**Product**
Electric benchtop muffle furnace with a front door, for ashing, annealing, enamelling and loss-on-ignition tests.

**Who needs it and why**
Small laboratories and workshops that fire small batches under a programme and unload after cooling. Large furnaces waste their bench space and need a special supply.

**Market**
- 400 a year
- Middle-priced: cost matters, but not above safety or repair

**Load and heat**
- Twelve crucibles, 40 mm across, on one level with 10 mm between them for tongs
- Or one piece of 110 x 110 x 240 mm
- 1100 °C working temperature, reached from cold within two hours
- Fumes leave upwards at the rear

**Place**
- At most 480 mm wide, 620 high and 680 deep with the door shut
- At most 55 kg, for two people to lift
- A shelf hangs 700 mm above the bench; 500 mm of bench is free on the left
- Must not tip with the door open

**Supply**
- 230 V through an IEC 60320 C14 inlet, below 10 A

**Use**
- The open door leaves the mouth free, so that tongs go straight in
- No hot part of the door lies under the forearm during loading
- At most 60 N at the handle to push the door home, and 30 N to latch it
- Outside wiped with 70% ethanol

**Safety**
- Heating stops whenever the door is not latched
- One failed control part must not leave the heat on with the door open, or let the chamber overheat
- Side and top covers at most 65 °C in a 25 °C room
- IEC 61010-1 applies

**Service**
- Heaters wear out. A technician changes them with hand tools, with the chamber left in the cabinet.

The designer's answer:

**What the batch and the bench fix**

Twelve 40 mm crucibles at a pitch of 50 mm make three across and four deep, 140 x 190 mm. The long piece needs 240 mm. I make the chamber 150 x 150 mm, and 300 mm from sealing face to back wall. The door's plug takes 24 mm of that, so 276 mm stays clear, about 6.2 L.

Width is the tight limit. Each side has 90 mm of insulation, so the lining is 330 mm wide and its steel casing 334 mm. With 41.5 mm of air on each side and 1.5 mm covers, the cabinet is 420 mm wide.

**Where the electrics go**

Beside the chamber, contactor and limiter would stand 80 and 102 mm off the wall on their rail. With the cooling gap kept, that gives at least 500 mm before hinges, over the limit. Behind the chamber, the same 80 mm turns a depth of 612 mm into 692 mm, also over. Below it they cost height, which I have: the cabinet's top is at 555 mm.

So the base is a cool tray roofed by a deck, and the chamber stands on the deck. The fan blows room air through the base, up round the casing and out at the rear. The casing's sides, roof and floor are bright galvanised steel, which radiates little to the covers.

**Fibre or brick**

The lining fills about 0.0325 m³. Insulating brick for 1430 °C, at 800 kg/m³, would weigh 26 kg, and fibre board at 300 kg/m³ weighs 10 kg. The furnace weighs 47 kg with fibre, so brick would bring it to 63 kg and break the 55 kg limit. Fibre also stores less heat. The price is a soft hearth: crucibles must be set down, not dragged.

Boards that face the chamber or the coils are of the 1430 °C grade, backed by the cheaper 1260 °C grade. The front joint is stepped, so no gap there runs straight from the hot space to the steel.

**Two kilowatts without burning the wire**

Heating 10 kg of board by a mean 550 K takes about 10 x 1.1 x 550 = 6 MJ. With 1.4 kW left after losses, that is some 72 minutes at full power. Above 1000 °C the wire allows only 60%, which adds about 20 minutes. Holding 1100 °C loses about 0.9 kW (0.2 W/m K, 0.4 m², 80 mm, 940 K). I choose 2 kW.

Two elements in series, one in each side wall, use 28 m of 1.4 mm FeCrAl wire. That is 26.3 ohm, so 230² / 26.3 = 2.0 kW at 8.7 A, and 2011 W over 1230 cm² gives 1.6 W/cm². A single heated wall with half the length would need 1.0 mm wire for the same resistance, loaded at 4.6 W/cm². It would burn out early.

Each element has four coils on ceramic tubes. They lie in rooms routed from the back of the wall, and shine through 7 mm slits. The 20 mm coils cannot sag out through these.

**A door that fits under the shelf**

A door that slides up must lift its lower edge from 196 mm to the mouth's top at 420 mm. That takes its own top to 779 mm, into the shelf. A drop-down door puts the hot plug under the forearm. A side hinge avoids both, and the door swings 180° over the free bench. Its weakness is that the plug's hot face turns towards the user when the door is wide open. The brief has it unloaded after cooling, but nothing keeps the door shut while it is hot. So a hot-surface sign above the shut handle warns of the plug before anyone opens the door. Whether that is enough, or the door needs a lock that holds until it has cooled, must be settled in the risk assessment before release.

The plug's nose has 7 mm of play in the mouth. On its arc about the hinge, the far corner passes the mouth's edge with 3.6 mm to spare. With 3 mm of play it would strike.

**Sealing board on board**

A plug fixed to the door would need hinge, latch and lining to agree within tenths of a millimetre. Instead the plug's tray floats on four studs and tilts until the faces lie flat. Its springs (1.2 mm wire, 12 mm outside, seven coils) are squeezed from 36 to 25.5 mm when shut, and press with about 85 N in all. The seal is dry and not gas-tight.

At the handle, 387 mm from the hinge pin, the seal asks for 85 x 216 / 387 = 47 N. The latch then does the last pull: a quarter turn swings a stainless cam behind a steel keeper with a 17° ramp. The cam carries about 44 N. With friction of 0.25 the ramp takes 26 N at 30 mm radius, or about 10 N at the grip, and the bush's friction adds a little.

**Cutting the heat**

A solid-state relay pulses the elements, but it can fail closed. A contactor therefore stands before it. Its coil current passes through a door switch, a latch switch that only the latched cam reaches, a latching limiter set to 1150 °C and a thermal cut-out on the casing's back. Any of them drops the contactor, whatever the controller does. Controller and limiter could share a thermocouple with two junctions, but one broken sheath can blind both. So the limiter has a thermocouple to itself, 36 mm beside the controller's.

**How 400 a year are made**

Press tools would not pay back at this volume. Cabinet, casing and door are laser-cut and bent, all from 1.5 mm sheet with one bend radius, and the painted ones are powder coated. Self-clinching nuts and studs give threads in thin sheet.

- Boards are sawn to size. Those with grooves, steps or a nose are routed, so the corners of grooves and openings are round.
- Keeper and handle are milled, and spindle and latch bush turned.
- Ceramic tubes are extruded; the insulators at the leads are pressed and fired, so they have no undercuts.

Inlet, fan, relay, contactor, limiter, 24 V supply, switches, display, thermocouples and hinges are bought.

**Putting it together**

1. Fit the electrics and feet to the base, then the front frame with keeper and switches, and wire it while it is open.
2. Fit the deck.
3. Slide the lining into its casing from the rear, close the back, and lower the chamber on to the deck.
4. Hook on the console, then fit sides, top, rear cover and flue duct.
5. Stick the sign on the door, build latch, springs and plug into it, and lower it on to its hinge pins.

The same rear opening serves repair. Rear cover and casing back come off, two boards draw out, and the heater wall follows. The deck's rear flange points down to let them pass.

**Check against the brief**

The model that follows has neither a mirror contact on the contactor nor an earth lead to the door; both hold up its release.

- Twelve crucibles: met, 150 x 276 mm clear.
- Long piece: met. Height is 150 mm, and 129 mm under the thermocouples.
- 1100 °C within two hours: to be tested. At full power the wire is estimated at 1330 °C, so the controller holds it to 60% above 1000 °C.
- Rear fumes: to be tested. A flue and an upright duct lead them up at the rear, but some may leak past the dry door seal.
- Size: met, 435 mm wide over hinges and screw heads, 558 high, 612 deep over handle and duct.
- Mass: met, 47 kg.
- Shelf and free bench: met. The door rises no higher than the cabinet's top and reaches about 435 mm to the left.
- Tipping: met by estimate for the door alone. A 6 kg door pulls with about 16 N m about the front feet, against some 68 N m from the rest. A hand leaning on the door is to be tested, but (68 - 16) / 0.44 m = 118 N at the handle would already tip the loose furnace. So the manual must have it bolted down before use, if the buyer accepts holes in the bench; that answer isn't in yet. Two M5 bolts from under the bench, not in the model yet, are to replace the screws of the rear feet and go into the same nuts. They are 20 to 25 mm longer than the bench is thick. Against 250 N at the handle they hold with (250 x 0.44 - 52) / 0.38 m = 153 N in all.
- Supply: met, 8.7 A for the elements and 0.2 A for the 24 V supply, through a C14 inlet.
- Tongs and forearm: met. The door opens 180° and swings the plug aside.
- Handle forces: met by calculation, 47 N to close and under 15 N to latch.
- Ethanol: to be tested. A clear film runs unbroken over keys, status lamps and display, but the alarm lamp's lens and the mains rocker lie open. The lens is of PET, as the film is, since alcohol can craze acrylic. The test must show that no liquid gets past the rocker to its contacts.
- Heat off when unlatched, and after one control fault: missed while a welded contactor can go unnoticed, otherwise to be tested. The series chain covers a failed controller, relay or door switch. If the contactor itself welds shut, only the controller's relay is left to cut the heat. The controller must read a mirror contact on the contactor before each firing, and refuse to heat after a weld. A contactor with such a contact has to be chosen, and an input for it worked out on the control board.
- Covers at 65 °C: to be tested; I estimate 50 °C.
- IEC 61010-1: missed while the door is not earthed, otherwise to be tested. The door holds nothing electric, but its painted hinges are no sure path to earth. An earth lead must bridge them. Its path and length have to be worked out, so that it folds through 180° without being pinched or touching the hot plug.
- Heater change: met, from the rear.
- Cost: not costed. Parts and labour have to be priced at 400 a year before release.

design.py (build123d, millimetres) builds the pieces and their assembly, and ends with product, the parts list, where each made piece names the folder of its shop programs. Its other words: bodies: what moves as one, the first standing still; joins: how the copies of a body hold; joints: a tree, each at 0 in the pose drawn; after: joints that move first; holds_by: the pair that keeps a setting, or hand, or load; flexible: thin and springy; stops: copies that meet at the end of a range; followers: pushed along until they touch; springs: their two ends; order: each copy with the way it comes from, and how far; show: about six seconds of the product at work; carries: the load of its use; yearly: how many are made in a year; spec: the ratings, loads, sizes and flows of such a product; harnesses: wires and cables with their ends, holds and runs, cut to length; tolerances: datums, sizes and fits that matter, by piece. Part 1 of 3:

FILE: design.py
from math import asin, cos, degrees, radians, sin, tan

from build123d import *


LEFT, RIGHT, FRONT, BACK, DOWN, UP = (-1, 0, 0), (1, 0, 0), (0, -1, 0), (0, 1, 0), (0, 0, -1), (0, 0, 1)
ON, UNDER = (Align.CENTER, Align.CENTER, Align.MIN), (Align.CENTER, Align.CENTER, Align.MAX)
CUT, BOTH = Mode.SUBTRACT, (-1, 1)


def at(x, y, z, way):
    return Location(Plane((x, y, z), z_dir=way))


# Sheet steel and its screws
T, R = 1.5, 1.5  # thickness, inner bend radius
BEND, SEAM = T + R, 0.2
CLEAR, PILOT = 4, 2.8  # holes for tapping screws of 3.5
M4, M4_CLEAR, M4_CORE, M3_CLEAR, STANDOFF = 4, 4.5, 3.3, 3.4, 4.2

# Cabinet
HALF, TOP, FOOT = 210, 555, 15
DEPTH = 480
INNER = 205  # half width of base and deck
POST, SILL, LINTEL = 188, 212, 517  # the opening in the front
LAP, RIM, DECK_RIM = 28, 24, 40  # flanges of the frame, of the covers and of the deck
SKIRT = FOOT - T  # sides and console reach under the base
FLOOR, DECK, WALL = FOOT + T, 170, 166  # tops of base, deck and the base's rear wall
WALL_Y = DEPTH - 2 * T
NOTCH_W, NOTCH_Z = 3, (286, 361)  # in the right post, for the cam
SEAM_X = 197  # line of the cabinet's screws
FOOT_D, FEET = 30, [at(s * 185, y, FOOT, UP) for s in BOTH for y in (55, 435)]
VENT_W, VENT_L = 5, 40

# Console and control panel
LEDGE, PROUD = 190, 55
HOOK_X, HOOK_Z, HOOK_W, HOOK_L, HOOK_EAR, HOOK_PLAY = 189, 140, 14, 10, 5, 0.5  # the console hooks up behind the front frame
BAY_X, BAY_Z = 184, (33, 160)
PANEL = Pos(0, -36.5, 104) * Rot(X=90 - 5)  # middle of the display; it leans back 5 degrees
OVERLAY, FILM, MEMBRANE, OVERLAY_Y = (314, 67), 0.3, 0.15, -9
VIEW = (78, 26)
SMALL_KEY, LARGE_KEY, KEY_PLAY, KEY_TRAVEL = 11, 14, 0.6, 0.25
SMALL_KEYS, LARGE_KEYS = [(22 * (i - 1.5), -27) for i in range(4)], [(60, 11), (60, -13)]
KEYS = SMALL_KEYS + LARGE_KEYS
LAMPS, LENS_AT, LENS = [(-58, 10), (-58, -6)], (107, -50), (28, 8, 1.5)
LENS_SLOT = (22, 3)  # behind the lens
ROCKER_AT, ROCKER_CUT, ROCKER_RIM = (-114, -12), (13, 19.2), (15, 21)
BOARD_X, BOARD_Y, BOARD_T, BOARD_GAP = (-72, 132), (-58, 36), 1.6, 7
BOARD_WINDOW = (99, 42)  # for the display
BOARD_POSTS = [(-66, 20), (-66, -38), (-22, -38), (22, -38), (74, -1), (125, 20), (125, -38)]
LCD_GAP, LCD_POSTS = 12, [(s * 46.5, t * 27.5) for s in BOTH for t in BOTH]  # 20 x 4 module, holes at 93 x 55, bezel up to 10 high
BOARD_HOLES, TACT_H, LED_PITCH = [(BOARD_POSTS, 3.2), (LCD_POSTS, 5.5)], 4.3, 2.54
SOCKETS = {"J1": (-62, -50), "J2": (-68, 22), "J3": (-97, -50), "J4": (-45, -50), "J5": (-102, 29)}  # pin 1, as the board lies
KEY_TOP, KEY_FOOT, KEY_COLLAR, KEY_EDGE = 0, TACT_H - BOARD_GAP, 2, 0.3  # the keys lie under the membrane
KEY_SHOULDER = -T - 0.4  # clear of the panel, so that no key is held down
BOARD = PANEL * Pos(Z=-BOARD_GAP) * Rot(Y=180)

# Mains switch, drawn off: a sprung plunger in the rocker rides over the pivot of the contact blade and tips it
MAINS = PANEL * Pos(*ROCKER_AT)
ROCKER_Z, ROCKER_TILT, ROCKER_R, ROCKER_BACK = 1, 10, 8.3, 2
ROCKER_SEAT = ROCKER_Z - ROCKER_R * sin(radians(ROCKER_TILT) + asin(ROCKER_BACK / ROCKER_R))  # its ends land here
STEM_D, STEM_L, STEM_BORE, PLUNGER_R, PLUNGER_L = 4.2, 8, 2.6, 1.25, 3.25  # the plunger's length is without its round tip
BLADE_Z, BLADE_TILT, BLADE_Y, BLADE_W, BLADE_T, BLADE_PIN = -9, 15, (-3, 6.5), 5, 0.5, 0.8
PLUNGER_REACH = ((ROCKER_Z - BLADE_Z) * cos(radians(BLADE_TILT)) - BLADE_T - PLUNGER_R) / cos(radians(ROCKER_TILT + BLADE_TILT))
TOGGLE_D, TOGGLE_WIRE, TOGGLE_L = 2.4, 0.3, PLUNGER_REACH - PLUNGER_L  # the plunger's spring: 7 coils, free length 8
ROCKER, BLADE = Pos(Z=ROCKER_Z) * Rot(X=ROCKER_TILT), Pos(Z=BLADE_Z) * Rot(X=-BLADE_TILT)
STEM = ROCKER * Rot(X=180)

# Chamber, about its own axis
AXIS_Z = 345
CORE = Pos(Z=AXIS_Z)
PAIR = [CORE, CORE * Rot(Y=180)]
MOUTH, RING = 75, 114  # half widths of the mouth and of the sealing face
MOUTH_R = 3.5
SEAL_Y, FRAME_Y, END_Y = 20, 22, 320
BACKUP_Y, WALLS_Y = 45, 60  # the two layers meet the front board in a step, so that no joint runs through to the steel
LINING_X, LINING_Z, LINING_PLAY = 165, 155, 0.5  # half sizes
CASE_X, ROOF_Z = LINING_X + LINING_PLAY, LINING_Z + LINING_PLAY  # inside the casing
HEATER_T, LINER_T, HEARTH_T, REAR_T, REBATE = 25, 15, 40, 50, 8
HOT_X, HOT_Z, HOT_Y = MOUTH + HEATER_T, MOUTH + HEARTH_T, END_Y + HEARTH_T
LINER_X, CASE_Y = HOT_X + LINER_T, HOT_Y + REAR_T
CASE_LIP, CASE_RIM, CASE_FOOT = 20, 17, (300, 20)
SLIT_W, SLIT_L = 2, 14
ROW_PITCH, ROW_Y, GROOVE_W, GROOVE_L = 33, 190, 7, 210
ROWS = [ROW_PITCH * (i - 1.5) for i in range(4)]
WIRE, COIL_R, COIL_PITCH, COIL_TURNS = 1.4, 9.3, 3.5, 59  # two elements in series: 26.3 ohm, 2 kW, 1.6 W/cm2
COIL_X, TAIL, LIP, ROOM_W, WAY_W = HOT_X - 11, 4, 3, 23, 6
CROSS = degrees(asin(2 * COIL_R / ROW_PITCH))  # slant of the wire from row to row
COIL_L = COIL_PITCH * (COIL_TURNS + CROSS / 180)
COIL_Y = (ROW_Y - COIL_L / 2, ROW_Y + COIL_L / 2)
TUBE_D, TUBE_WALL, TUBE_L = 16, 2, END_Y - WALLS_Y - 1
ROD_D, ROD_Z, ROD_L, ROD_THREAD, ROD_EYE, ROD_HOLE = 4, 2 * ROW_PITCH, 146, 40, 5, 1.5
ROD_TOMMY = ROD_L - 3.5  # a pin through this hole holds the rod while its nuts are tightened
BUSH_D, BUSH_L, BUSH_HEAD, BUSH_H, COLLAR_H = 10, 6, 16, 6, 9  # a steatite pair, clamped on the sheet by two nuts
WASHER_T, DISC_T, NUT_H, LUG_T = 0.8, 1, 3.2, 1  # on each bush: washer, spring washer, nut, lug, spring washer, nut
LUG_Z = BUSH_H + WASHER_T + DISC_T + NUT_H
LEADS = [(s * COIL_X, t * ROD_Z) for s in (1, -1) for t in BOTH]
FLUE_AT, FLUE_D, FLUE_BORE, FLUE_L, CEMENT = (-35, 45), 20, 15, 170, 0.2
DUCT_W, DUCT_D, DUCT_Z = 60, 35, (360, 520)
PROBE_AT, LIMIT_AT, PROBE_D, PROBE_L, CUTOUT_AT = (50, 57), (14, 57), 4.5, 160, (0, -20)  # thermocouples of controller and limiter, with IEC 61515 sheaths
GROOVES = ([((WALLS_Y, z), (END_Y, z), TUBE_D + 0.5, COIL_X - TUBE_D / 2) for z in ROWS]  # from, to, width, floor
           + [((COIL_Y[0], z), (COIL_Y[1], z), ROOM_W, MOUTH + LIP) for z in ROWS]
           + [((COIL_Y[i % 2], a), (COIL_Y[i % 2], b), WAY_W, COIL_X - WAY_W) for i, (a, b) in enumerate(zip([-ROD_Z - 3] + ROWS, ROWS + [ROD_Z + 3]), 1)]
           + [((COIL_Y[1] - ROD_EYE, s * ROD_Z), (END_Y, s * ROD_Z), WAY_W, COIL_X - ROD_D / 2) for s in BOTH]
           + [((ROW_Y - (GROOVE_L - GROOVE_W) / 2, z), (ROW_Y + (GROOVE_L - GROOVE_W) / 2, z), GROOVE_W, MOUTH) for z in ROWS])

# Door: its sizes are those of the shut door; it stands open by OPEN
GAP, DOOR_Z, OPEN, SWING = 4, 196, 122, 180
DOOR_X, DOOR_OPENING, STRIKER = 189, (216, 538), (160, 228)  # the rim's opening; corner of the tabs that press the door switch
BEVEL, BEVEL_Z = 52, 526
BEVEL_Y = -PROUD + (TOP - BEVEL_Z) * tan(radians(BEVEL))
SLOTS, SLOT_PITCH, SLOT = 15, 25, (22, 6)
LEAF, HINGE_H, HINGE_PIN, HINGE_PITCH, HINGE_Z = 6, 50, 28, 30, (253, 493)  # pin and screws
CLIP_Z, CLIP_GROOVE, CLIP_T = HINGE_H / 2 + 0.3, 5, 0.7  # a DIN 6799 clip on each pin keeps the door down
PIN = (-HALF - LEAF, -GAP / 2)
DOOR = Pos(*PIN) * Rot(Z=-OPEN) * Pos(-PIN[0], -PIN[1])
SKIN_Y = -PROUD + T
SHIELD = (280, 220, 6)
PLATE_AT, PLATE, PLATE_PITCH = (-131, 486), (112, 48), 96
SIGN_AT, SIGN_W = (115, 375), 50  # middle of its lower edge; the shut handle lies below it
TRAY, TRAY_Y, TRAY_D, SQUEEZE = 112, -25, 30, 3  # the plug gives 3 on its springs
PLUG, PLUG_R, NOSE, NOSE_H = TRAY - BEND, 6, 68, 24
STUD_R, BRACKET_W, BRACKET_PITCH = 123, 40, 26
SPRING_D, SPRING_WIRE, SPRING_COILS, SPRING_FREE, SPRING_L = 12, 1.2, 7, 36, TRAY_Y - SKIN_Y  # 85 N in all when shut
GUIDE_D, GUIDE_WALL, GUIDE_L = 8, 0.9, SPRING_L + T - 1  # the plug slides on sleeves, clamped on its studs
QUARTERS = [CORE * Rot(Y=90 * i) for i in range(4)]

# Latch, about its spindle
LATCH_X = 171
LATCH = Pos(LATCH_X, 0, AXIS_Z)
LOBE_X, LOBE_H = 154, 46
SHAFT, SHAFT_PLAY, FLATS, STUB = 10, 0.06, 7, 6
SLEEVE_D, SLEEVE_FLAT, SLEEVE_THREAD, ROSE_D, ROSE_T = 24, 10, 16, 28, 4  # the flat keys it in the door's skin
RELIEF, UNDERCUT, LEAD_IN = 2, 1.5, 0.7  # at both threads
CAM_Y, CAM_T, CAM_W, CAM_L = 8, 4, 18, 32
WAVE_H = 0.8  # working height of the wave washer, whose strip is 0.2 thick
HUB_Y, NOSE_Y, TIP_Y = -PROUD - 0.5 - ROSE_T, CAM_Y - WAVE_H, 20.5
SOCKET, CROSS_PIN, CROSS_PIN_Y = 21, 3, -70
SEAT_Y, NECK_Y, BUTT_Y = -GAP - T, CAM_Y + CAM_T - 0.3, HUB_Y - SOCKET + 2
SPIGOT_Y = SEAT_Y + 1.2  # a plain spigot centres the bush in the door's frame
STOP_D, STOP_L, STOP_TAIL, STOP_Y, STOP_SLOT = 4, 16, 4.4, -30, 5  # a pin in the spindle swings a quarter turn in the bush
GRIP_W, GRIP_Y, GRIP_L, GRIP_HUB, GRIP_EDGE = 20, -97, 106, 11, 2
KEEPER_X, KEEPER_Y, KEEPER_Z, KEEPER_EDGE = (POST + NOTCH_W, HALF - 2 * T), 22, (324, 343, 385, 415), 1.2  # ramp, land, boss
RAMP, KEEPER_TAP = 17, 11  # the cam finds the toe with the door 5.5 short of home
SWITCH_T, SWITCH_HOLES, SWITCH_SET = 10.3, [(-11.1, 5.15), (11.1, -5.15)], 1.2  # V3 microswitch, holes at 22.2 x 10.3; it is set in a slot
SWITCH = Location(Plane((-POST + BEND + SWITCH_T, 10.7, 235), x_dir=DOWN, z_dir=LEFT))
SWITCH_POST, SWITCH_EAR = 7, (88, 30)  # a second V3 lies behind the keeper, where only the latched cam reaches it
LATCH_SWITCH = Location(Plane((HALF - T - SWITCH_POST - SWITCH_T, 47.5, AXIS_Z + 18.5), x_dir=FRONT, z_dir=RIGHT))
SWITCH_POSTS = [LATCH_SWITCH * at(x, y, SWITCH_T + SWITCH_POST, DOWN) for x, y in SWITCH_HOLES]

# Electrics in the base
INLET = Location(Plane((-130, WALL_Y, 80), x_dir=LEFT, z_dir=BACK))  # IEC 60320 C14
INLET_CUT = (27.5, 32)
FAN, FAN_PITCH = Location(Plane((110, WALL_Y - T - 25, 85), x_dir=LEFT, z_dir=BACK)), 71.5
SINK, SINK_W, SINK_H, SINK_L, SINK_FOOT = Pos(110, 350, FLOOR), 56, 36, 80, 14
RELAY, RELAY_PITCH = SINK * Pos(Z=SINK_H) * Rot(Z=-90), 47.6
RAIL, RAIL_L, SUPPLY = Pos(-25, 300, FLOOR), 110, Pos(-90, 150, FLOOR) * Rot(Z=90)
CONTACTOR, LIMITER = RAIL * Pos(-12, 0, 2), RAIL * Pos(24, 0, 2)
BASE_EARTHS = [at(x, y, FLOOR - T, UP) for x, y in ((-170, 410), (-95, 410), (-100, 60))]
CASE_EARTH, PANEL_EARTH = at(-135, CASE_Y, 250, BACK), at(-145, -12, 0, DOWN)
EARTHS = BASE_EARTHS + [CASE_EARTH, PANEL * PANEL_EARTH]
GROMMET = 16  # each lead of the chamber rises straight to its terminal through a grommet of its own, but the limiter's thermocouple shares the controller's; the last two serve the switches
GROMMETS = [Pos(x, 435, DECK) for x in (CASE_EARTH.position.X, -COIL_X, CUTOUT_AT[0], PROBE_AT[0], COIL_X)] + [Pos(s * 187, 43, DECK) for s in BOTH]
MOUNT_D, MOUNT_H = 6.4, 10  # the low-voltage leads are tied on these, away from flue, terminals and cam
MOUNTS = ([CORE * Location(Plane((x, CASE_Y, z), RIGHT, BACK)) for x, z in ((CUTOUT_AT[0], -110), (PROBE_AT[0], -110), (PROBE_AT[0], -20))]
          + [Location(Plane((HALF - T, 77, 360), BACK, LEFT))])
MAINS_TIES = [(-150, 90), (-150, 205), (-150, 340), (-47, 400)]
SIGNAL_TIES, PROBE_TIES = [(40, y) for y in (80, 220, 360)], [(56, y) for y in (90, 190, 290, 390)]

# Screws: each stands on the face that its head bears on
FRAME_SCREWS = [at(x, 0, 31, FRONT) for x in (-120, 0, 120)]
CONSOLE_SCREWS = [at(s * 170, 14, SKIRT, DOWN) for s in BOTH]
DECK_SCREWS = [at(s * x, y, z, way) for x, y, z, way in ((SEAM_X, 0, 202, FRONT), (120, 0, 179, FRONT), (165, DEPTH - T, 152, BACK)) for s in BOTH]
SIDE_SCREWS = ([at(s * SEAM_X, DEPTH - T, z, BACK) for s in BOTH for z in (50, 150)] + [at(-194, y, SKIRT, DOWN) for y in (100, 300)]
               + [at(HALF, 15, z, RIGHT) for z in (60, 290, 520)])  # the right side is the service cover: it comes off the standing furnace
TOP_SCREWS = [at(s * SEAM_X, y, TOP, UP) for s in BOTH for y in (60, 240, 420)] + [at(-182, -T, 531, FRONT)]
COVER_SCREWS = [at(s * x, DEPTH, z, BACK) for s in BOTH for x, z in ((SEAM_X, 185), (SEAM_X, 355), (SEAM_X, 525), (100, 541))]
DUCT_SCREWS = [at(FLUE_AT[0] + s * (DUCT_W / 2 + 10), DEPTH + T, z, BACK) for s in BOTH for z in (DUCT_Z[0] + 20, DUCT_Z[1] - 20)]
KEEPER_SCREWS = [at(HALF - T, 15, z, RIGHT) for z in (KEEPER_Z[2] + 7, KEEPER_Z[3] - 7)]
CASE_MID = (FRAME_Y + BEND + CASE_Y) / 2
TURNED = Pos(Y=2 * CASE_MID) * Rot(Z=180)
CASING_SCREWS = [at(s * (CASE_X + 12), CASE_MID + t * 130, DECK + T, UP) for s in BOTH for t in BOTH]
MOUTH_SCREWS = [at(s * (CASE_X + 2 * T), FRAME_Y + 12, z, (s, 0, 0)) for s in BOTH for z in (236, 480)]
BACK_SCREWS = [CORE * at(s * 112, CASE_Y + T, z, BACK) for s in BOTH for z in (-LINING_Z - 10.5, ROOF_Z + 10.5)]
PROBE, LIMIT_PROBE, CUTOUT = [CORE * Location(Plane((x, CASE_Y + T, z), x_dir=RIGHT, z_dir=BACK)) for x, z in (PROBE_AT, LIMIT_AT, CUTOUT_AT)]
SENSOR_SCREWS = [place * Pos(s * 12, 0, 1) for place in (PROBE, LIMIT_PROBE, CUTOUT) for s in BOTH]
SINK_NUTS = [SINK * Pos(s * (SINK_W + SINK_FOOT) / 2, t * 25, 3) for s in BOTH for t in BOTH]
RAIL_NUTS = [RAIL * Pos(s * 46, 0, 1) for s in BOTH]
BASE_STUDS = [Pos(p.position.X, p.position.Y, FLOOR - T) for p in SINK_NUTS + RAIL_NUTS]
RELAY_SCREWS = [RELAY * Pos(s * RELAY_PITCH / 2, 0, 3) for s in BOTH]
SUPPLY_SCREWS = [SUPPLY * at(s * 19.5, 0, -T, DOWN) for s in BOTH]
FAN_SCREWS = [FAN * Pos(s * FAN_PITCH / 2, t * FAN_PITCH / 2, 25 + T) for s in BOTH for t in BOTH]
SWITCH_SCREWS = [place * at(x, y, 0, DOWN) for place in (SWITCH, LATCH_SWITCH) for x, y in SWITCH_HOLES]
BODY_HINGE_SCREWS, DOOR_HINGE_SCREWS = [[at(PIN[0], PIN[1] + s * HINGE_PITCH / 2, z + t * HINGE_PITCH / 2, LEFT) for z in HINGE_Z for t in BOTH] for s in (1, -1)]
BRACKET_SCREWS = [at(TRAY + T, TRAY_Y + 18, s * BRACKET_PITCH / 2, RIGHT) for s in BOTH]
PLUG_SCREWS = [q * p for q in QUARTERS for p in BRACKET_SCREWS]
STUDS = [q * at(STUD_R, SKIN_Y, 0, BACK) for q in QUARTERS]
PLATE_STUDS = [at(PLATE_AT[0] + s * PLATE_PITCH / 2, SKIN_Y, PLATE_AT[1], BACK) for s in BOTH]


def block(a, b, mode=Mode.ADD):
    """A box between two corners."""
    with Locations((Vector(a) + Vector(b)) / 2):
        Box(*(abs(p - q) for p, q in zip(a, b)), mode=mode)


def holes(places, d, depth=12):
    with Locations(*places):
        Cylinder(d / 2, depth, align=UNDER, mode=CUT)


def blind_holes(places, d, depth):
    """Holes that end in the drill's point."""
    holes(places, d, depth)
    with Locations(*[p * Pos(Z=-depth) for p in places]):
        Cone(0, d / 2, 0.3 * d, align=UNDER, mode=CUT)


def rounds(*steps):
    """Round steps (diameter, from, to) along z."""
    for d, a, b in steps:
        with Locations((0, 0, (a + b) / 2)):
            Cylinder(d / 2, abs(b - a))


def facing(y):
    """The upright plane at y, seen from the front."""
    return Plane.XZ.offset(-y)


def flange(edge, width, flat, angle=90, ears=(0, 0)):
    """Bends a flange up from `edge` (on the outer face: x along it, y outward) and returns its far edge."""
    axis = edge * Pos(Z=BEND)
    revolve(Face.make_rect(width, T, Plane(edge * Pos(Z=T / 2) * Rot(X=90))), axis.x_axis, angle)
    root = axis * Rot(X=angle) * Pos(Z=-BEND)
    with Locations(root * Pos((ears[1] - ears[0]) / 2, flat / 2)):
        Box(width + sum(ears), flat, T, align=ON)
    return root * Pos(Y=flat)


def pan(a, b, inward, legs):
    """A sheet whose outer face lies between two corners, with flanges {edge: height}; later ones cover the ends of earlier ones."""
    inward, middle, size = Vector(inward), (Vector(a) + Vector(b)) / 2, Vector(b) - Vector(a)
    for way in legs:
        middle, size = middle - Vector(way) * BEND / 2, size - Vector([abs(v) for v in way]) * BEND
    block(middle - size / 2, middle + size / 2 + inward * T)
    ends = {}
    for way, height in legs.items():
        along = Vector(way).cross(inward)
        ears = [BEND if side in ends else R - SEAM if side in legs else 0 for side in (tuple(-along), tuple(along))]
        edge = Location(Plane(middle + Vector(way) * abs(size.dot(Vector(way))) / 2, along, inward))
        ends[way] = flange(edge, abs(size.dot(along)), height - BEND, ears=ears)
    return ends


def turned_out(edge):
    """The same edge, for a bend the other way."""
    return edge * Pos(Z=T) * Rot(Y=180)


# Cabinet

def make_base():
    with BuildPart() as base:
        pan((-INNER, T, FLOOR - T), (INNER, WALL_Y, FLOOR - T), UP, {LEFT: 16, RIGHT: 16, FRONT: 24, BACK: WALL - FLOOR + T})
        with BuildSketch(Plane(INLET)):
            RectangleRounded(*INLET_CUT, 1.5)
        with BuildSketch(Plane(FAN * Pos(Z=25 + T))):  # finger guard
            for i in range(-4, 5):
                with Locations((0, 8 * i)):
                    SlotOverall((78, 76, 70, 60, 42)[abs(i)], VENT_W)
        with BuildSketch(Plane.XY.offset(FLOOR)):  # bridges for cable ties
            with Locations(*MAINS_TIES, *SIGNAL_TIES, *PROBE_TIES), GridLocations(9, 0, 2, 1):
                SlotOverall(8, 3, rotation=90)
        extrude(amount=-T, mode=CUT)
        holes(FRAME_SCREWS + SIDE_SCREWS + DECK_SCREWS + CONSOLE_SCREWS, PILOT)
        holes(SUPPLY_SCREWS, M3_CLEAR)
        holes(FAN_SCREWS, M4_CLEAR)
        holes([p * Pos(Z=T) for p in FEET], 6.4)
        holes([p * Pos(Z=T) for p in BASE_EARTHS + BASE_STUDS], M4)
    return base.part


def make_deck():  # its rear flange points down, so that lining and elements draw out over it
    with BuildPart() as deck:
        pan((-INNER, T, DECK - T), (INNER, WALL_Y - T, DECK - T), UP, dict.fromkeys((LEFT, RIGHT, FRONT), DECK_RIM))
        flange(Location(Plane((0, WALL_Y - T, DECK), LEFT, DOWN)), 2 * (HALF - RIM - 1), RIM)
        with BuildSketch(Plane.XY.offset(DECK)):  # air to the gap round the casing, and to the terminals
            with Locations((0, DEPTH / 2)):
                with GridLocations(2 * 193, 50, 2, 7):
                    SlotOverall(VENT_L, VENT_W, rotation=90)
                with GridLocations(50, 150, 6, 2):
                    SlotOverall(VENT_L, VENT_W, rotation=90)
            with Locations((0, 458)), GridLocations(55, 0, 5, 1):
                SlotOverall(VENT_L, VENT_W)
        extrude(amount=-T, mode=CUT)
        holes(DECK_SCREWS + CASING_SCREWS, PILOT)
        holes(DECK_SCREWS[-2:], CLEAR)
        holes(GROMMETS, GROMMET)
    return deck.part


def make_front_frame():
    with BuildPart() as frame:
        pan((-HALF + T, 0, FOOT), (HALF - T, 0, TOP - T), BACK, {LEFT: LAP, RIGHT: LAP})
        block((-POST, 0, SILL), (POST, T, LINTEL), CUT)
        block((-POST, 0, TOP - BEND - 0.5), (POST, T, TOP), CUT)
        block((POST, 0, NOTCH_Z[0]), (POST + NOTCH_W, T, NOTCH_Z[1]), CUT)
        with Locations((HALF - 1.5 * T, (LAP + SWITCH_EAR[0]) / 2, LATCH_SWITCH.position.Z)):  # carries the latch switch
            Box(T, SWITCH_EAR[0] - LAP, SWITCH_EAR[1])
        with BuildSketch(facing(T)):  # way for the wires, and slots for the console's hooks
            with Locations((0, 102)):
                RectangleRounded(350, 116, 10)
            with Locations((0, HOOK_Z - (HOOK_EAR + HOOK_PLAY) / 2)), GridLocations(2 * HOOK_X - BEND, 0, 2, 1):
                Rectangle(BEND + 4 * HOOK_PLAY, HOOK_W + HOOK_EAR + 3 * HOOK_PLAY)
        extrude(amount=T, mode=CUT)
        flange(Location(Plane((-POST, 0, SWITCH.position.Z), DOWN, BACK)) * Rot(Z=180), 34, 19)  # carries the door switch
        with BuildSketch(Plane(SWITCH * Pos(Z=SWITCH_T))):
            with Locations(SWITCH_HOLES[0]):
                Circle(M3_CLEAR / 2)
            with Locations(SWITCH_HOLES[1]):
                SlotCenterToCenter(2 * SWITCH_SET, M3_CLEAR, rotation=65)
        extrude(amount=T, mode=CUT)
        holes(FRAME_SCREWS + DECK_SCREWS, CLEAR)
        holes(KEEPER_SCREWS, M4_CLEAR + 0.5)
        holes(TOP_SCREWS[-1:] + SIDE_SCREWS, PILOT)
        holes([p * Pos(Z=T) for p in SWITCH_POSTS], STANDOFF)
        holes([MOUNTS[-1] * Pos(Z=T)], MOUNT_D)
        holes(BODY_HINGE_SCREWS, 6.4)
    return frame.part


def make_side(hand):
    x = hand * HALF
    with BuildPart() as side:
        pan((x, BEND, SKIRT), (x, DEPTH - T, TOP - T), (-hand, 0, 0), dict.fromkeys((UP, DOWN, BACK), RIM))
        for z in (SKIRT, TOP - T - BEND):  # room for the front frame
            block((-HALF, 0, z), (HALF, LAP + 2, z + BEND), CUT)
        holes(SIDE_SCREWS, CLEAR)
        holes([p * Pos(Z=T) for p in KEEPER_SCREWS], 10)  # keeper and feet stay on when the side comes off
        holes(FEET, FOOT_D + 2)
        holes(TOP_SCREWS[:-1] + COVER_SCREWS, PILOT)
        holes(BODY_HINGE_SCREWS, 5.5)
    return side.part


def make_left_side():
    return make_side(-1)


def make_right_side():
    return make_side(1)


def make_top_cover():
    with BuildPart() as cover:
        pan((-HALF, -T, TOP), (HALF, DEPTH - T, TOP), DOWN, {FRONT: TOP - LINTEL, BACK: RIM})
        for s in BOTH:  # the lips lie between the posts and between the sides
            block((s * (POST - 0.5), -T, LINTEL), (s * HALF, R, TOP), CUT)
            block((s * (HALF - RIM - 1), DEPTH - T - BEND, LINTEL), (s * HALF, DEPTH, TOP), CUT)
        holes(TOP_SCREWS, CLEAR)
        holes(COVER_SCREWS, PILOT)
    return cover.part


def make_rear_cover():
    with BuildPart() as cover:
        with BuildSketch(facing(DEPTH)):
            with Locations((0, (WALL - 8 + TOP - BEND) / 2)):
                RectangleRounded(2 * (HALF - BEND), TOP - BEND - WALL + 8, 3)
            with Locations((-140, 490), (70, 490), (140, 490)), GridLocations(12, 0, 5, 1):
                SlotOverall(VENT_L + 20, VENT_W, rotation=90, mode=CUT)
            with Locations((FLUE_AT[0], AXIS_Z + FLUE_AT[1])):
                Circle(FLUE_D / 2 + 3, mode=CUT)
        extrude(amount=T)
        holes(COVER_SCREWS, CLEAR)
        holes(DUCT_SCREWS, PILOT)
    return cover.part


def make_flue_duct():
    x, y = FLUE_AT[0], DEPTH + DUCT_D
    with BuildPart() as duct:
        ends = pan((x - DUCT_W / 2, y, DUCT_Z[0]), (x + DUCT_W / 2, y, DUCT_Z[1]), FRONT, dict.fromkeys((LEFT, RIGHT), DUCT_D - BEND))
        for edge in ends.values():
            flange(turned_out(edge), DUCT_Z[1] - DUCT_Z[0], 16)
        holes(DUCT_SCREWS, CLEAR)
    return duct.part


# Console

def make_console():
    with BuildPart() as console:
        ends = pan((-HALF, -PROUD, SKIRT), (HALF, -PROUD, LEDGE), BACK, {UP: PROUD, DOWN: PROUD + RIM, LEFT: PROUD - BEND, RIGHT: PROUD - BEND})
        for s in BOTH:
            flange(ends[s, 0, 0], LEDGE - SKIRT - 2 * BEND, HALF - BEND - HOOK_X)
            flange(Location(Plane((s * HOOK_X, -T, HOOK_Z), (0, 0, -s), BACK)), HOOK_W, HOOK_L, ears=(HOOK_EAR, 0)[::s])
        block((-HALF, T, HOOK_Z + HOOK_W / 2), (HALF, T + HOOK_PLAY, LEDGE), CUT)
        block((-BAY_X, -PROUD, BAY_Z[0]), (BAY_X, SKIN_Y, BAY_Z[1]), CUT)
        holes(CONSOLE_SCREWS, CLEAR)
    return console.part


def key_holes():
    for places, d in ((SMALL_KEYS, SMALL_KEY + KEY_PLAY), (LARGE_KEYS, LARGE_KEY + KEY_PLAY), (LAMPS, 3.4)):
        holes([Pos(*p, FILM) for p in places], d)


def make_panel():
    low, high = [(PANEL.inverse() * Pos(0, SKIN_Y, z)).position.Y for z in BAY_Z]
    with BuildPart() as panel:
        pan((-BAY_X - T, low - T, -T), (BAY_X + T, high + T, -T), UP, dict.fromkeys((FRONT, BACK, LEFT, RIGHT), 30))
        split(bisect_by=Plane(PANEL.inverse() * at(0, SKIN_Y, 0, BACK)))
        with BuildSketch():
            Rectangle(*VIEW)
            with Locations(ROCKER_AT):
                Rectangle(*ROCKER_CUT)
            with Locations(LENS_AT):
                SlotOverall(*LENS_SLOT)
        extrude(amount=-T, mode=CUT)
        key_holes()
        holes(BOARD_POSTS + LCD_POSTS, STANDOFF)
        holes([PANEL_EARTH * Pos(Z=T)], M4)
    return panel.part


def make_film(thickness):
    with BuildPart() as film:
        with BuildSketch():
            with Locations((0, OVERLAY_Y)):
                RectangleRounded(*OVERLAY, 3)
            with Locations(ROCKER_AT):
                Rectangle(ROCKER_RIM[0] + 0.6, ROCKER_RIM[1] + 0.6, mode=CUT)
        extrude(amount=thickness)
    return film.part


def make_overlay():
    with BuildPart() as overlay:
        add(make_film(FILM))
        Box(VIEW[0] + 4, VIEW[1] + 4, FILM, align=ON, mode=CUT)
        key_holes()
    return overlay.part


def make_membrane():  # clear, and unbroken over keys, lamps and display, so that the panel can be wiped
    return make_film(MEMBRANE)


def make_key(d):
    with BuildPart() as key:
        rounds((d, KEY_SHOULDER, KEY_TOP), (d + KEY_COLLAR, KEY_FOOT, KEY_SHOULDER))
        chamfer(key.edges().sort_by(Axis.Z)[-1], KEY_EDGE)
    return key.part


def make_menu_key():
    return make_key(SMALL_KEY)


def make_run_key():
    return make_key(LARGE_KEY)


def make_lens():
    with BuildPart() as lens:
        with BuildSketch():
            RectangleRounded(*LENS[:2], 1)
        extrude(amount=LENS[2])
    return lens.part


def make_control_board():  # its parts face the rear, so x runs against the panel's
    with BuildPart() as board:
        with BuildSketch():
            with Locations((-sum(BOARD_X) / 2, sum(BOARD_Y) / 2)):
                Rectangle(BOARD_X[1] - BOARD_X[0], BOARD_Y[1] - BOARD_Y[0])
            RectangleRounded(*BOARD_WINDOW, 1, mode=CUT)
        extrude(amount=BOARD_T)
        for places, d in BOARD_HOLES + [([(x + s * LED_PITCH / 2, y) for x, y in LAMPS + [LENS_AT] for s in BOTH], 0.9)]:
            holes([Pos(-x, y, BOARD_T) for x, y in places], d)
    return board.part


# Inner casing

def make_casing_side():  # the right one; the left is the same, turned round
    x, top = CASE_X + T, AXIS_Z + ROOF_Z + 2 * T
    with BuildPart() as side:
        pan((x, FRAME_Y + BEND, DECK + BEND), (x, CASE_Y, top), LEFT, {UP: CASE_LIP})
        flange(Location(Plane((CASE_X, CASE_MID, DECK + BEND), BACK, RIGHT)) * Rot(Z=180), CASE_FOOT[0], CASE_FOOT[1] - R)
        holes(CASING_SCREWS, CLEAR)
        holes(MOUTH_SCREWS + [TURNED * p for p in MOUTH_SCREWS], PILOT)
    return side.part


def make_casing_roof():
    with BuildPart() as roof:
        block((R - CASE_X, FRAME_Y + T, ROOF_Z), (CASE_X - R, CASE_Y - BEND, ROOF_Z + T))
        flange(Pos(0, CASE_Y - BEND, ROOF_Z), 2 * (CASE_X - CASE_LIP), CASE_RIM - BEND)
        holes([CORE.inverse() * p for p in BACK_SCREWS], PILOT)
    return roof.part


def make_casing_floor():
    with BuildPart() as floor:
        pan((-CASE_X, FRAME_Y + T, -LINING_Z), (CASE_X, CASE_Y, -LINING_Z), DOWN, dict.fromkeys((BACK, LEFT, RIGHT), CASE_RIM))
        holes([CORE.inverse() * p for p in BACK_SCREWS], PILOT)
    return floor.part


def make_casing_back():  # screwed on from the rear, for changing the elements
    low, high = AXIS_Z - LINING_Z - CASE_RIM, AXIS_Z + ROOF_Z + CASE_RIM
    with BuildPart() as back:
        pan((-CASE_X - BEND, CASE_Y, low), (CASE_X + BEND, CASE_Y, high), BACK, {LEFT: CASE_LIP, RIGHT: CASE_LIP})
        for places, d in ((LEADS, BUSH_D + 0.5), ([FLUE_AT], FLUE_D + 2), ([PROBE_AT, LIMIT_AT], PROBE_D + 2)):
            holes([CORE * at(x, CASE_Y + T, z, BACK) for x, z in places], d)
        holes(BACK_SCREWS, CLEAR + 0.5)
        holes(SENSOR_SCREWS, 2.3)
        holes([p * Pos(Z=T) for p in MOUNTS], MOUNT_D)
        holes([CASE_EARTH * Pos(Z=T)], M4)
    return back.part


def make_mouth_frame():
    x, z, edge = CASE_X + 2 * T, ROOF_Z + 2 * T, RING + 1
    with BuildPart() as frame:
        pan((-x, FRAME_Y, AXIS_Z - z), (x, FRAME_Y, AXIS_Z + z), BACK, {LEFT: 22, RIGHT: 22})
        with BuildSketch(facing(FRAME_Y + T)):  # window and expansion slits
            with Locations((0, AXIS_Z)):
                Rectangle(2 * edge, 2 * edge)
                with PolarLocations(edge / cos(radians(45)), 4, 45):
                    SlotOverall(2 * SLIT_L / cos(radians(45)), SLIT_W)
                with PolarLocations(edge, 2, 90):
                    SlotOverall(2 * SLIT_L, SLIT_W)
        extrude(amount=T, mode=CUT)
        holes(MOUTH_SCREWS, CLEAR)
    return frame.part


# Lining and elements

NOTCH_R = 8
NOTCHES = [(p.position.X / abs(p.position.X) * LINING_X, p.position.Z - AXIS_Z) for p in MOUTH_SCREWS]  # room for the screws' tips
REAR_HOLES = [(p, ROD_D + 1) for p in LEADS] + [(FLUE_AT, FLUE_D), (PROBE_AT, PROBE_D + 1), (LIMIT_AT, PROBE_D + 1)]
REAR_POCKETS = [(p, BUSH_HEAD + 2) for p in LEADS] + [((p.position.X, p.position.Z - AXIS_Z), 6) for p in SENSOR_SCREWS]
POCKET_DEPTH = COLLAR_H + 6


def make_front_board():
    with BuildPart() as board:
        block((-LINING_X, FRAME_Y + T, -LINING_Z), (LINING_X, BACKUP_Y, LINING_Z))
        block((-RING, SEAL_Y, -RING), (RING, BACKUP_Y, RING))
        block((-LINER_X, BACKUP_Y, -HOT_Z), (LINER_X, WALLS_Y, HOT_Z))
        with BuildSketch(facing(WALLS_Y)):
            RectangleRounded(2 * MOUTH, 2 * MOUTH, MOUTH_R)
            with Locations(*NOTCHES):
                Circle(NOTCH_R)
        extrude(amount=WALLS_Y, mode=CUT)
    return board.part


def make_heater_wall():  # the element is laid in from behind, and shines through four slits
    with BuildPart() as wall:
        block((MOUTH, WALLS_Y, -MOUTH - REBATE), (HOT_X, END_Y, MOUTH + REBATE))
        for a, b, width, floor in GROOVES:
            with BuildSketch(Plane.YZ.offset(floor)):
                SlotCenterPoint((Vector(a) + Vector(b)) / 2, b, width)
            extrude(amount=HEATER_T, mode=CUT)
    return wall.part


def make_hearth_board():  # floor and roof; the heater walls stand in their rebates
    with BuildPart() as board:
        block((-HOT_X, WALLS_Y, -HOT_Z), (HOT_X, END_Y, -MOUTH))
        for s in BOTH:
            block((s * MOUTH, WALLS_Y, -MOUTH - REBATE), (s * HOT_X, END_Y, -MOUTH), CUT)
    return board.part


def make_back_board():
    with BuildPart() as board:
        block((-HOT_X, END_Y, -HOT_Z), (HOT_X, HOT_Y, HOT_Z))
        for (x, z), d in REAR_HOLES:
            holes([at(x, HOT_Y, z, BACK)], d, HEARTH_T)
    return board.part


def make_side_liner():  # closes the coils' rooms, and keeps the backup board near 1000 C
    with BuildPart() as board:
        block((HOT_X, WALLS_Y, -HOT_Z), (LINER_X, HOT_Y, HOT_Z))
    return board.part


def make_side_backup():
    with BuildPart() as board:
        block((LINER_X, BACKUP_Y, -HOT_Z), (LINING_X, HOT_Y, HOT_Z))
    return board.part


def make_floor_backup():
    with BuildPart() as board:
        block((-LINING_X, BACKUP_Y, -LINING_Z), (LINING_X, HOT_Y, -HOT_Z))
    return board.part


def make_rear_backup():
    with BuildPart() as board:
        block((-LINING_X, HOT_Y, -LINING_Z), (LINING_X, CASE_Y, LINING_Z))
        for places, depth in ((REAR_HOLES, REAR_T), (REAR_POCKETS, POCKET_DEPTH)):
            for (x, z), d in places:
                blind_holes([at(x, CASE_Y, z, BACK)], d, depth)
    return board.part


LEG = ROW_PITCH * cos(radians(CROSS))  # straight wire between two rows


def make_heating_element():
    with BuildPart() as element:
        with BuildSketch(facing(ROW_Y)):
            with Locations(*[(0, z) for z in ROWS]):
                Circle(COIL_R + WIRE / 2 + 0.05)
                Circle(COIL_R - WIRE / 2 - 0.05, mode=CUT)
        extrude(amount=(COIL_L + WIRE) / 2 + 0.05, both=True)
        for i, (a, b) in enumerate([(-TAIL, LEG / 2)] + 3 * [(-LEG / 2, LEG / 2)] + [(-LEG / 2, TAIL)]):
            with Locations(Pos(0, COIL_Y[1 - i % 2], ROW_PITCH * (i - 2)) * Rot(Y=CROSS * (-1) ** i)):
                rounds((WIRE, a, b))
    return element.part


def make_element_tube():
    with BuildPart() as tube:
        Cylinder(TUBE_D / 2, TUBE_L)
        Hole(TUBE_D / 2 - TUBE_WALL)
    return tube.part


def make_lead_rod():  # M4 at its cold end
    with BuildPart() as rod:
        rounds((ROD_D, -ROD_EYE, ROD_L - ROD_EYE))
        with Locations((0, 0, 0), (0, 0, ROD_TOMMY - ROD_EYE)):
            Cylinder(ROD_HOLE / 2, 2 * ROD_D, rotation=(0, 90, 0), mode=CUT)
    return rod.part


def make_lead_bush():
    with BuildPart() as bush:
        rounds((BUSH_D, -BUSH_L, 0), (BUSH_HEAD, 0, BUSH_H))
        Hole(ROD_D / 2 + 0.2)
    return bush.part


def make_lead_collar():
    with BuildPart() as collar:
        rounds((BUSH_HEAD, 0, COLLAR_H))
        Hole(ROD_D / 2 + 0.2)
        holes([at(0, 0, 0, DOWN)], BUSH_D + 0.5, BUSH_L - 1)
    return collar.part


def make_chimney():
    with BuildPart() as tube:
        rounds((FLUE_D - CEMENT, 0, FLUE_L))
        Hole(FLUE_BORE / 2)
    return tube.part


# Door

def make_door_frame():
    low, high = DOOR_OPENING
    with BuildPart() as frame:
        pan((-HALF, -GAP, DOOR_Z), (HALF, -GAP, TOP), FRONT, dict.fromkeys((DOWN, LEFT, RIGHT), PROUD - GAP))
        with BuildSketch(Plane.YZ):
            Polygon((-PROUD, BEVEL_Z), (BEVEL_Y, TOP), (-PROUD, TOP), align=None)
        extrude(amount=HALF, both=True, mode=CUT)
        with BuildSketch(facing(-GAP)) as opening:
            with Locations((0, (low + high) / 2)):
                Rectangle(2 * DOOR_X, high - low)
            with Locations((-DOOR_X, low), (DOOR_X, low)):
                Rectangle(2 * (DOOR_X - STRIKER[0]), 2 * (STRIKER[1] - low), mode=CUT)
            with Locations((DOOR_X, AXIS_Z)):  # lobe for the latch
                RectangleRounded(2 * (DOOR_X - LOBE_X), LOBE_H, 12, mode=CUT)
            fillet([v for v in opening.vertices() if abs(v.X - DOOR_X) < 0.1 and abs(v.Y - AXIS_Z) < LOBE_H], 10)
        extrude(amount=T, mode=CUT)
        holes([LATCH * at(0, -GAP, 0, BACK)], SLEEVE_THREAD + 0.3)
        holes(DOOR_HINGE_SCREWS, 6.4)
    return frame.part


def make_door_skin():
    width = 2 * (HALF - T - SEAM)
    first, second = [BEND * tan(radians(a / 2)) for a in (BEVEL, 90 - BEVEL)]  # what each bend takes from the flats
    slope = (TOP - BEVEL_Z) / cos(radians(BEVEL)) - first - second
    with BuildPart() as skin:
        block((-width / 2, -PROUD, DOOR_Z + T), (width / 2, SKIN_Y, BEVEL_Z - first))
        edge = flange(Location(Plane((0, -PROUD, BEVEL_Z - first), LEFT, BACK)), width, slope, BEVEL)
        flange(edge, width, -GAP - T - BEVEL_Y - second, 90 - BEVEL)
        with BuildSketch(Plane(edge * Pos(Y=-slope / 2))):
            with GridLocations(SLOT_PITCH, 0, SLOTS, 1):
                SlotOverall(*SLOT, rotation=90)
        extrude(amount=T, mode=CUT)
        with BuildSketch(facing(SKIN_Y)):
            with Locations((LATCH_X, AXIS_Z)):
                Circle(SLEEVE_D / 2 + 0.25)
            split(bisect_by=Plane.XZ.offset(SLEEVE_FLAT + 0.25 - AXIS_Z), keep=Keep.BOTTOM)
        extrude(amount=T, mode=CUT)
    return skin.part


def make_heat_shield():
    with BuildPart() as shield:
        with BuildSketch():
            RectangleRounded(*SHIELD[:2], 3)
            with GridLocations(2 * STUD_R, 0, 2, 1):
                Circle(SPRING_D / 2 + 2, mode=CUT)
        extrude(amount=SHIELD[2])
    return shield.part


def make_red_plate():
    with BuildPart() as plate:
        with BuildSketch():
            RectangleRounded(*PLATE, 3)
            with GridLocations(PLATE_PITCH, 0, 2, 1):
                Circle(3, mode=CUT)
        extrude(amount=T)
    return plate.part


def make_hot_sign():  # ISO 7010 W017, printed on the back of the film
    with BuildPart() as sign:
        with BuildSketch() as outline:
            Polygon((-SIGN_W / 2, 0), (SIGN_W / 2, 0), (0, SIGN_W * cos(radians(30))), align=None)
            fillet(outline.vertices(), 3)
        extrude(amount=FILM)
    return sign.part


def make_plug_tray():
    with BuildPart() as tray:
        pan((-TRAY, TRAY_Y, -TRAY), (TRAY, TRAY_Y, TRAY), BACK, dict.fromkeys((UP, DOWN, LEFT, RIGHT), TRAY_D))
        holes([CORE.inverse() * p for p in PLUG_SCREWS], PILOT)
    return tray.part


def make_plug_bracket():
    with BuildPart() as bracket:
        pan((TRAY, TRAY_Y, -BRACKET_W / 2), (STUD_R + GUIDE_D, TRAY_Y, BRACKET_W / 2), BACK, {LEFT: TRAY_D})
        holes(BRACKET_SCREWS, CLEAR, T)
        holes([at(STUD_R, TRAY_Y, 0, FRONT)], GUIDE_D + 0.8, T)
    return bracket.part


PLUG_Y, PLUG_PILOT = SEAL_Y + SQUEEZE, (2.5, 25)


def make_plug():
    with BuildPart() as plug:
        block((-PLUG, TRAY_Y + T, -PLUG), (PLUG, PLUG_Y, PLUG))
        block((-NOSE, PLUG_Y, -NOSE), (NOSE, PLUG_Y + NOSE_H, NOSE))
        fillet(plug.edges().filter_by(Axis.Y), PLUG_R)
        blind_holes([CORE.inverse() * p for p in PLUG_SCREWS], *PLUG_PILOT)
    return plug.part


def make_plug_sleeve():
    with BuildPart() as sleeve:
        rounds((GUIDE_D, 0, GUIDE_L))
        Hole(GUIDE_D / 2 - GUIDE_WALL)
    return sleeve.part


def make_plug_spring():
    with BuildPart() as spring:
        rounds((SPRING_D, 0, SPRING_L))
        Hole(SPRING_D / 2 - SPRING_WIRE)
    return spring.part


# Latch: the round pieces lie along z, which is the door's y

def make_latch_bush():
    with BuildPart() as bush:
        rounds((ROSE_D, HUB_Y, HUB_Y + ROSE_T), (SLEEVE_D, HUB_Y, SEAT_Y), (SLEEVE_THREAD, SEAT_Y, SPIGOT_Y),
               (SLEEVE_THREAD - UNDERCUT, SPIGOT_Y, SPIGOT_Y + RELIEF), (SLEEVE_THREAD, SPIGOT_Y + RELIEF, NOSE_Y))
        chamfer(bush.edges().filter_by(GeomType.CIRCLE).sort_by(Axis.Z)[-1], LEAD_IN)
        Hole(SHAFT / 2)
        block((-SLEEVE_D, SLEEVE_FLAT, HUB_Y + ROSE_T), (SLEEVE_D, SLEEVE_D, SEAT_Y), CUT)
        with BuildSketch(facing(-STOP_D / 2)):  # its floor stops the pin when open, its end when shut
            with Locations((STOP_D / 2 - SLEEVE_D / 2, STOP_Y)):
                SlotOverall(SLEEVE_D, STOP_SLOT)
        extrude(amount=-SLEEVE_D, mode=CUT)
    return bush.part


SPINDLE_HOLES = [(CROSS_PIN_Y, CROSS_PIN), (STOP_Y, STOP_D)]


def make_spindle():
    with BuildPart() as spindle:
        rounds((SHAFT - SHAFT_PLAY, BUTT_Y, NECK_Y), (STUB - UNDERCUT, NECK_Y, NECK_Y + RELIEF), (STUB, NECK_Y + RELIEF, TIP_Y))
        ends = spindle.edges().filter_by(GeomType.CIRCLE).sort_by(Axis.Z)
        chamfer([ends[0], ends[-1]], LEAD_IN)
        for s in BOTH:
            block((s * FLATS / 2, -SHAFT, CAM_Y), (s * SHAFT, SHAFT, NECK_Y), CUT)
        for z, d in SPINDLE_HOLES:
            holes([at(SHAFT / 2, 0, z, RIGHT)], d)
    return spindle.part


def make_cam():
    with BuildPart() as cam:
        with BuildSketch():
            with Locations((0, (CAM_W / 2 - CAM_L) / 2)):
                SlotOverall(CAM_L + CAM_W / 2, CAM_W, rotation=90)
            with BuildSketch(mode=CUT):
                Circle(SHAFT / 2 + 0.1)
                Rectangle(FLATS + 0.2, 2 * SHAFT, mode=Mode.INTERSECT)
        extrude(amount=CAM_T)
    return cam.part


GRIP = [((HUB_Y, -GRIP_HUB), 3), ((HUB_Y, GRIP_HUB), 3), ((GRIP_Y + 19, GRIP_HUB), 6), ((GRIP_Y + 11, GRIP_L - 7), 6),  # corner, radius
        ((GRIP_Y + 27, GRIP_L - 7), 3), ((GRIP_Y + 27, GRIP_L), 3), ((GRIP_Y, GRIP_L), 12), ((GRIP_Y, -GRIP_HUB), 6)]


def make_handle():
    with BuildPart() as handle:
        with BuildSketch(Plane.YZ) as outline:
            Polygon(*[p for p, r in GRIP], align=None)
            for p, r in GRIP:
                fillet(outline.vertices().sort_by_distance(p)[0], r)
        extrude(amount=GRIP_W / 2, both=True)
        fillet(handle.faces().filter_by(Axis.X).edges(), GRIP_EDGE)
        blind_holes([at(0, HUB_Y, 0, BACK)], SHAFT, SOCKET)
        holes([at(GRIP_W / 2, CROSS_PIN_Y, 0, RIGHT)], CROSS_PIN, GRIP_W)
    return handle.part


def make_keeper():  # a wedge that lies on the back of the post; its ramp draws the door in against the plug's springs
    toe, land, boss, top = KEEPER_Z
    with BuildPart() as keeper:
        with BuildSketch(Plane.YZ.offset(KEEPER_X[0])) as outline:
            Polygon((T, toe), (CAM_Y - (land - toe) * tan(radians(RAMP)), toe), (CAM_Y, land), (CAM_Y, boss), (KEEPER_Y, boss), (KEEPER_Y, top), (T, top), align=None)
            fillet(outline.vertices().sort_by_distance((CAM_Y, boss))[0], 4.5)
        extrude(amount=KEEPER_X[1] - KEEPER_X[0])
        chamfer(keeper.edges().group_by(Axis.X)[-1].sort_by(Axis.Y)[0], KEEPER_EDGE)  # clears the post's bend
        holes(KEEPER_SCREWS, M4, T + KEEPER_TAP)
        holes(KEEPER_SCREWS, M4_CORE, HALF - KEEPER_X[0])
    return keeper.part


def make_heat_sink():  # a stock extrusion
    with BuildPart() as sink:
        with BuildSketch(Plane.XZ):
            Rectangle(SINK_W + 2 * SINK_FOOT, 3, align=ON[1:])
            Rectangle(SINK_W - 6, 3, align=ON[1:], mode=CUT)
            with Locations((0, SINK_H)):
                Rectangle(SINK_W, 7, align=UNDER[1:])
            with GridLocations((SINK_W - 3) / 5, 0, 6, 1):
                Rectangle(3, SINK_H, align=ON[1:])
        extrude(amount=SINK_L / 2, both=True)
        holes([SINK.inverse() * p for p in SINK_NUTS], M4_CLEAR)
        holes([SINK.inverse() * p for p in RELAY_SCREWS], M4)
    return sink.part

# Bought parts

def make_screw(d, length, head, high):
    with BuildPart() as screw:
        rounds((head, 0, high))
        fillet(screw.edges().sort_by(Axis.Z)[-1], high / 2)
        rounds((d, -length, 0))
        with Locations((0, 0, high)), PolarLocations(0, 2, 0, 180):
            Box(0.6 * head, 0.22 * d, high, mode=CUT)
    return screw.part


def make_cap_screw(d, length, head):
    with BuildPart() as screw:
        rounds((head, 0, d), (d, -length, 0))
        with BuildSketch(Plane.XY.offset(d)):
            RegularPolygon(0.42 * d, 6, major_radius=False)
        extrude(amount=-0.5 * d, mode=CUT)
    return screw.part


def make_countersunk_screw(d, length, head):
    with BuildPart() as screw:
        Cone(d / 2, head / 2, (head - d) / 2, align=UNDER)
        rounds((d, -length, 0))
        with BuildSketch():
            RegularPolygon(0.3 * d, 6, major_radius=False)
        extrude(amount=-0.4 * d, mode=CUT)
    return screw.part


def make_nut(d, flats, high, brim=0):
    with BuildPart() as nut:
        with BuildSketch():
            RegularPolygon(flats / 2, 6, major_radius=False)
        extrude(amount=high)
        if brim:
            rounds((brim, 0, 1))
        Hole(d / 2)
    return nut.part


def make_round(bore, *steps):
    """Washers, studs, standoffs, clinch nuts and grommets."""
    with BuildPart() as part:
        rounds(*steps)
        if bore:
            Hole(bore / 2)
    return part.part


def make_standoff(d, length):
    with BuildPart() as standoff:
        rounds((STANDOFF, 0, length))
        holes([Pos(Z=length)], d, length - T)
    return standoff.part


def make_foot():
    with BuildPart() as foot:
        Cone(12.5, FOOT_D / 2, FOOT, align=UNDER)
        Hole(2.65)
        holes([Pos(Z=-4.2)], 11)
    return foot.part


def make_leaf(hand):  # the halves of a lift-off hinge; they meet at 180 degrees
    with BuildPart() as leaf:
        block((0, hand * (LEAF - 0.3), -HINGE_H / 2), (LEAF, hand * 25, HINGE_H / 2))
        fillet(leaf.edges().filter_by(Axis.X).group_by(Axis.Y)[-1 if hand > 0 else 0], 4)
        rounds((2 * LEAF - 1, 0, -hand * HINGE_H / 2))
        block((0, 0, 0), (LEAF, hand * LEAF, -hand * HINGE_H / 2))
        if hand > 0:
            rounds((6, 0, CLIP_Z), (CLIP_GROOVE, 0, HINGE_PIN), (6, CLIP_Z + CLIP_T + 0.05, HINGE_PIN))
        else:
            Hole(3.04)
        with Locations(*[at(0, hand * HINGE_PITCH / 2, s * HINGE_PITCH / 2, LEFT) for s in BOTH]):
            CounterSinkHole(2.75, 5.6, counter_sink_angle=90)
    return leaf.part


def make_clip():
    with BuildPart() as clip:
        rounds((11, 0, CLIP_T))
        Hole(CLIP_GROOVE / 2)
        block((0, -2.05, 0), (6, 2.05, CLIP_T), CUT)
    return clip.part


def make_tie_mount():
    with BuildPart() as mount:
        rounds((MOUNT_D, 0.1, T), (9, T, MOUNT_H))
        block((-MOUNT_D, -2, MOUNT_H - 4), (MOUNT_D, 2, MOUNT_H - 1.5), CUT)
    return mount.part


def make_display():
    with BuildPart() as display:
        block((-49, -30, -1.6), (49, 30, 0))
        holes(LCD_POSTS, 3)
        Box(96.8, 39.5, 7.6, align=ON)
        block((-40.7, 10.3, -10.5), (0.8, 29.3, -1.6))  # I2C backpack
        with Locations((-20, 27.5)), GridLocations(2.54, 0, 16, 1):  # its pins
            Box(0.64, 0.64, 2.5, align=ON)
    return display.part


def make_tact_body():
    with BuildPart() as body:
        Box(6, 6, 3.5, align=ON)
        with GridLocations(0, 4.5, 1, 2):
            Box(9, 0.7, 0.3, align=ON)
        holes([Pos(Z=3.5)], 3.7, 0.8 + KEY_TRAVEL)
    return body.part


def make_led():
    with BuildPart() as led:
        rounds((3.8, 0, 1), (3, 0, 5.2))
        fillet(led.edges().sort_by(Axis.Z)[-1], 1.4)
        with GridLocations(LED_PITCH, 0, 2, 1):
            Box(0.5, 0.5, 5, align=UNDER)
    return led.part
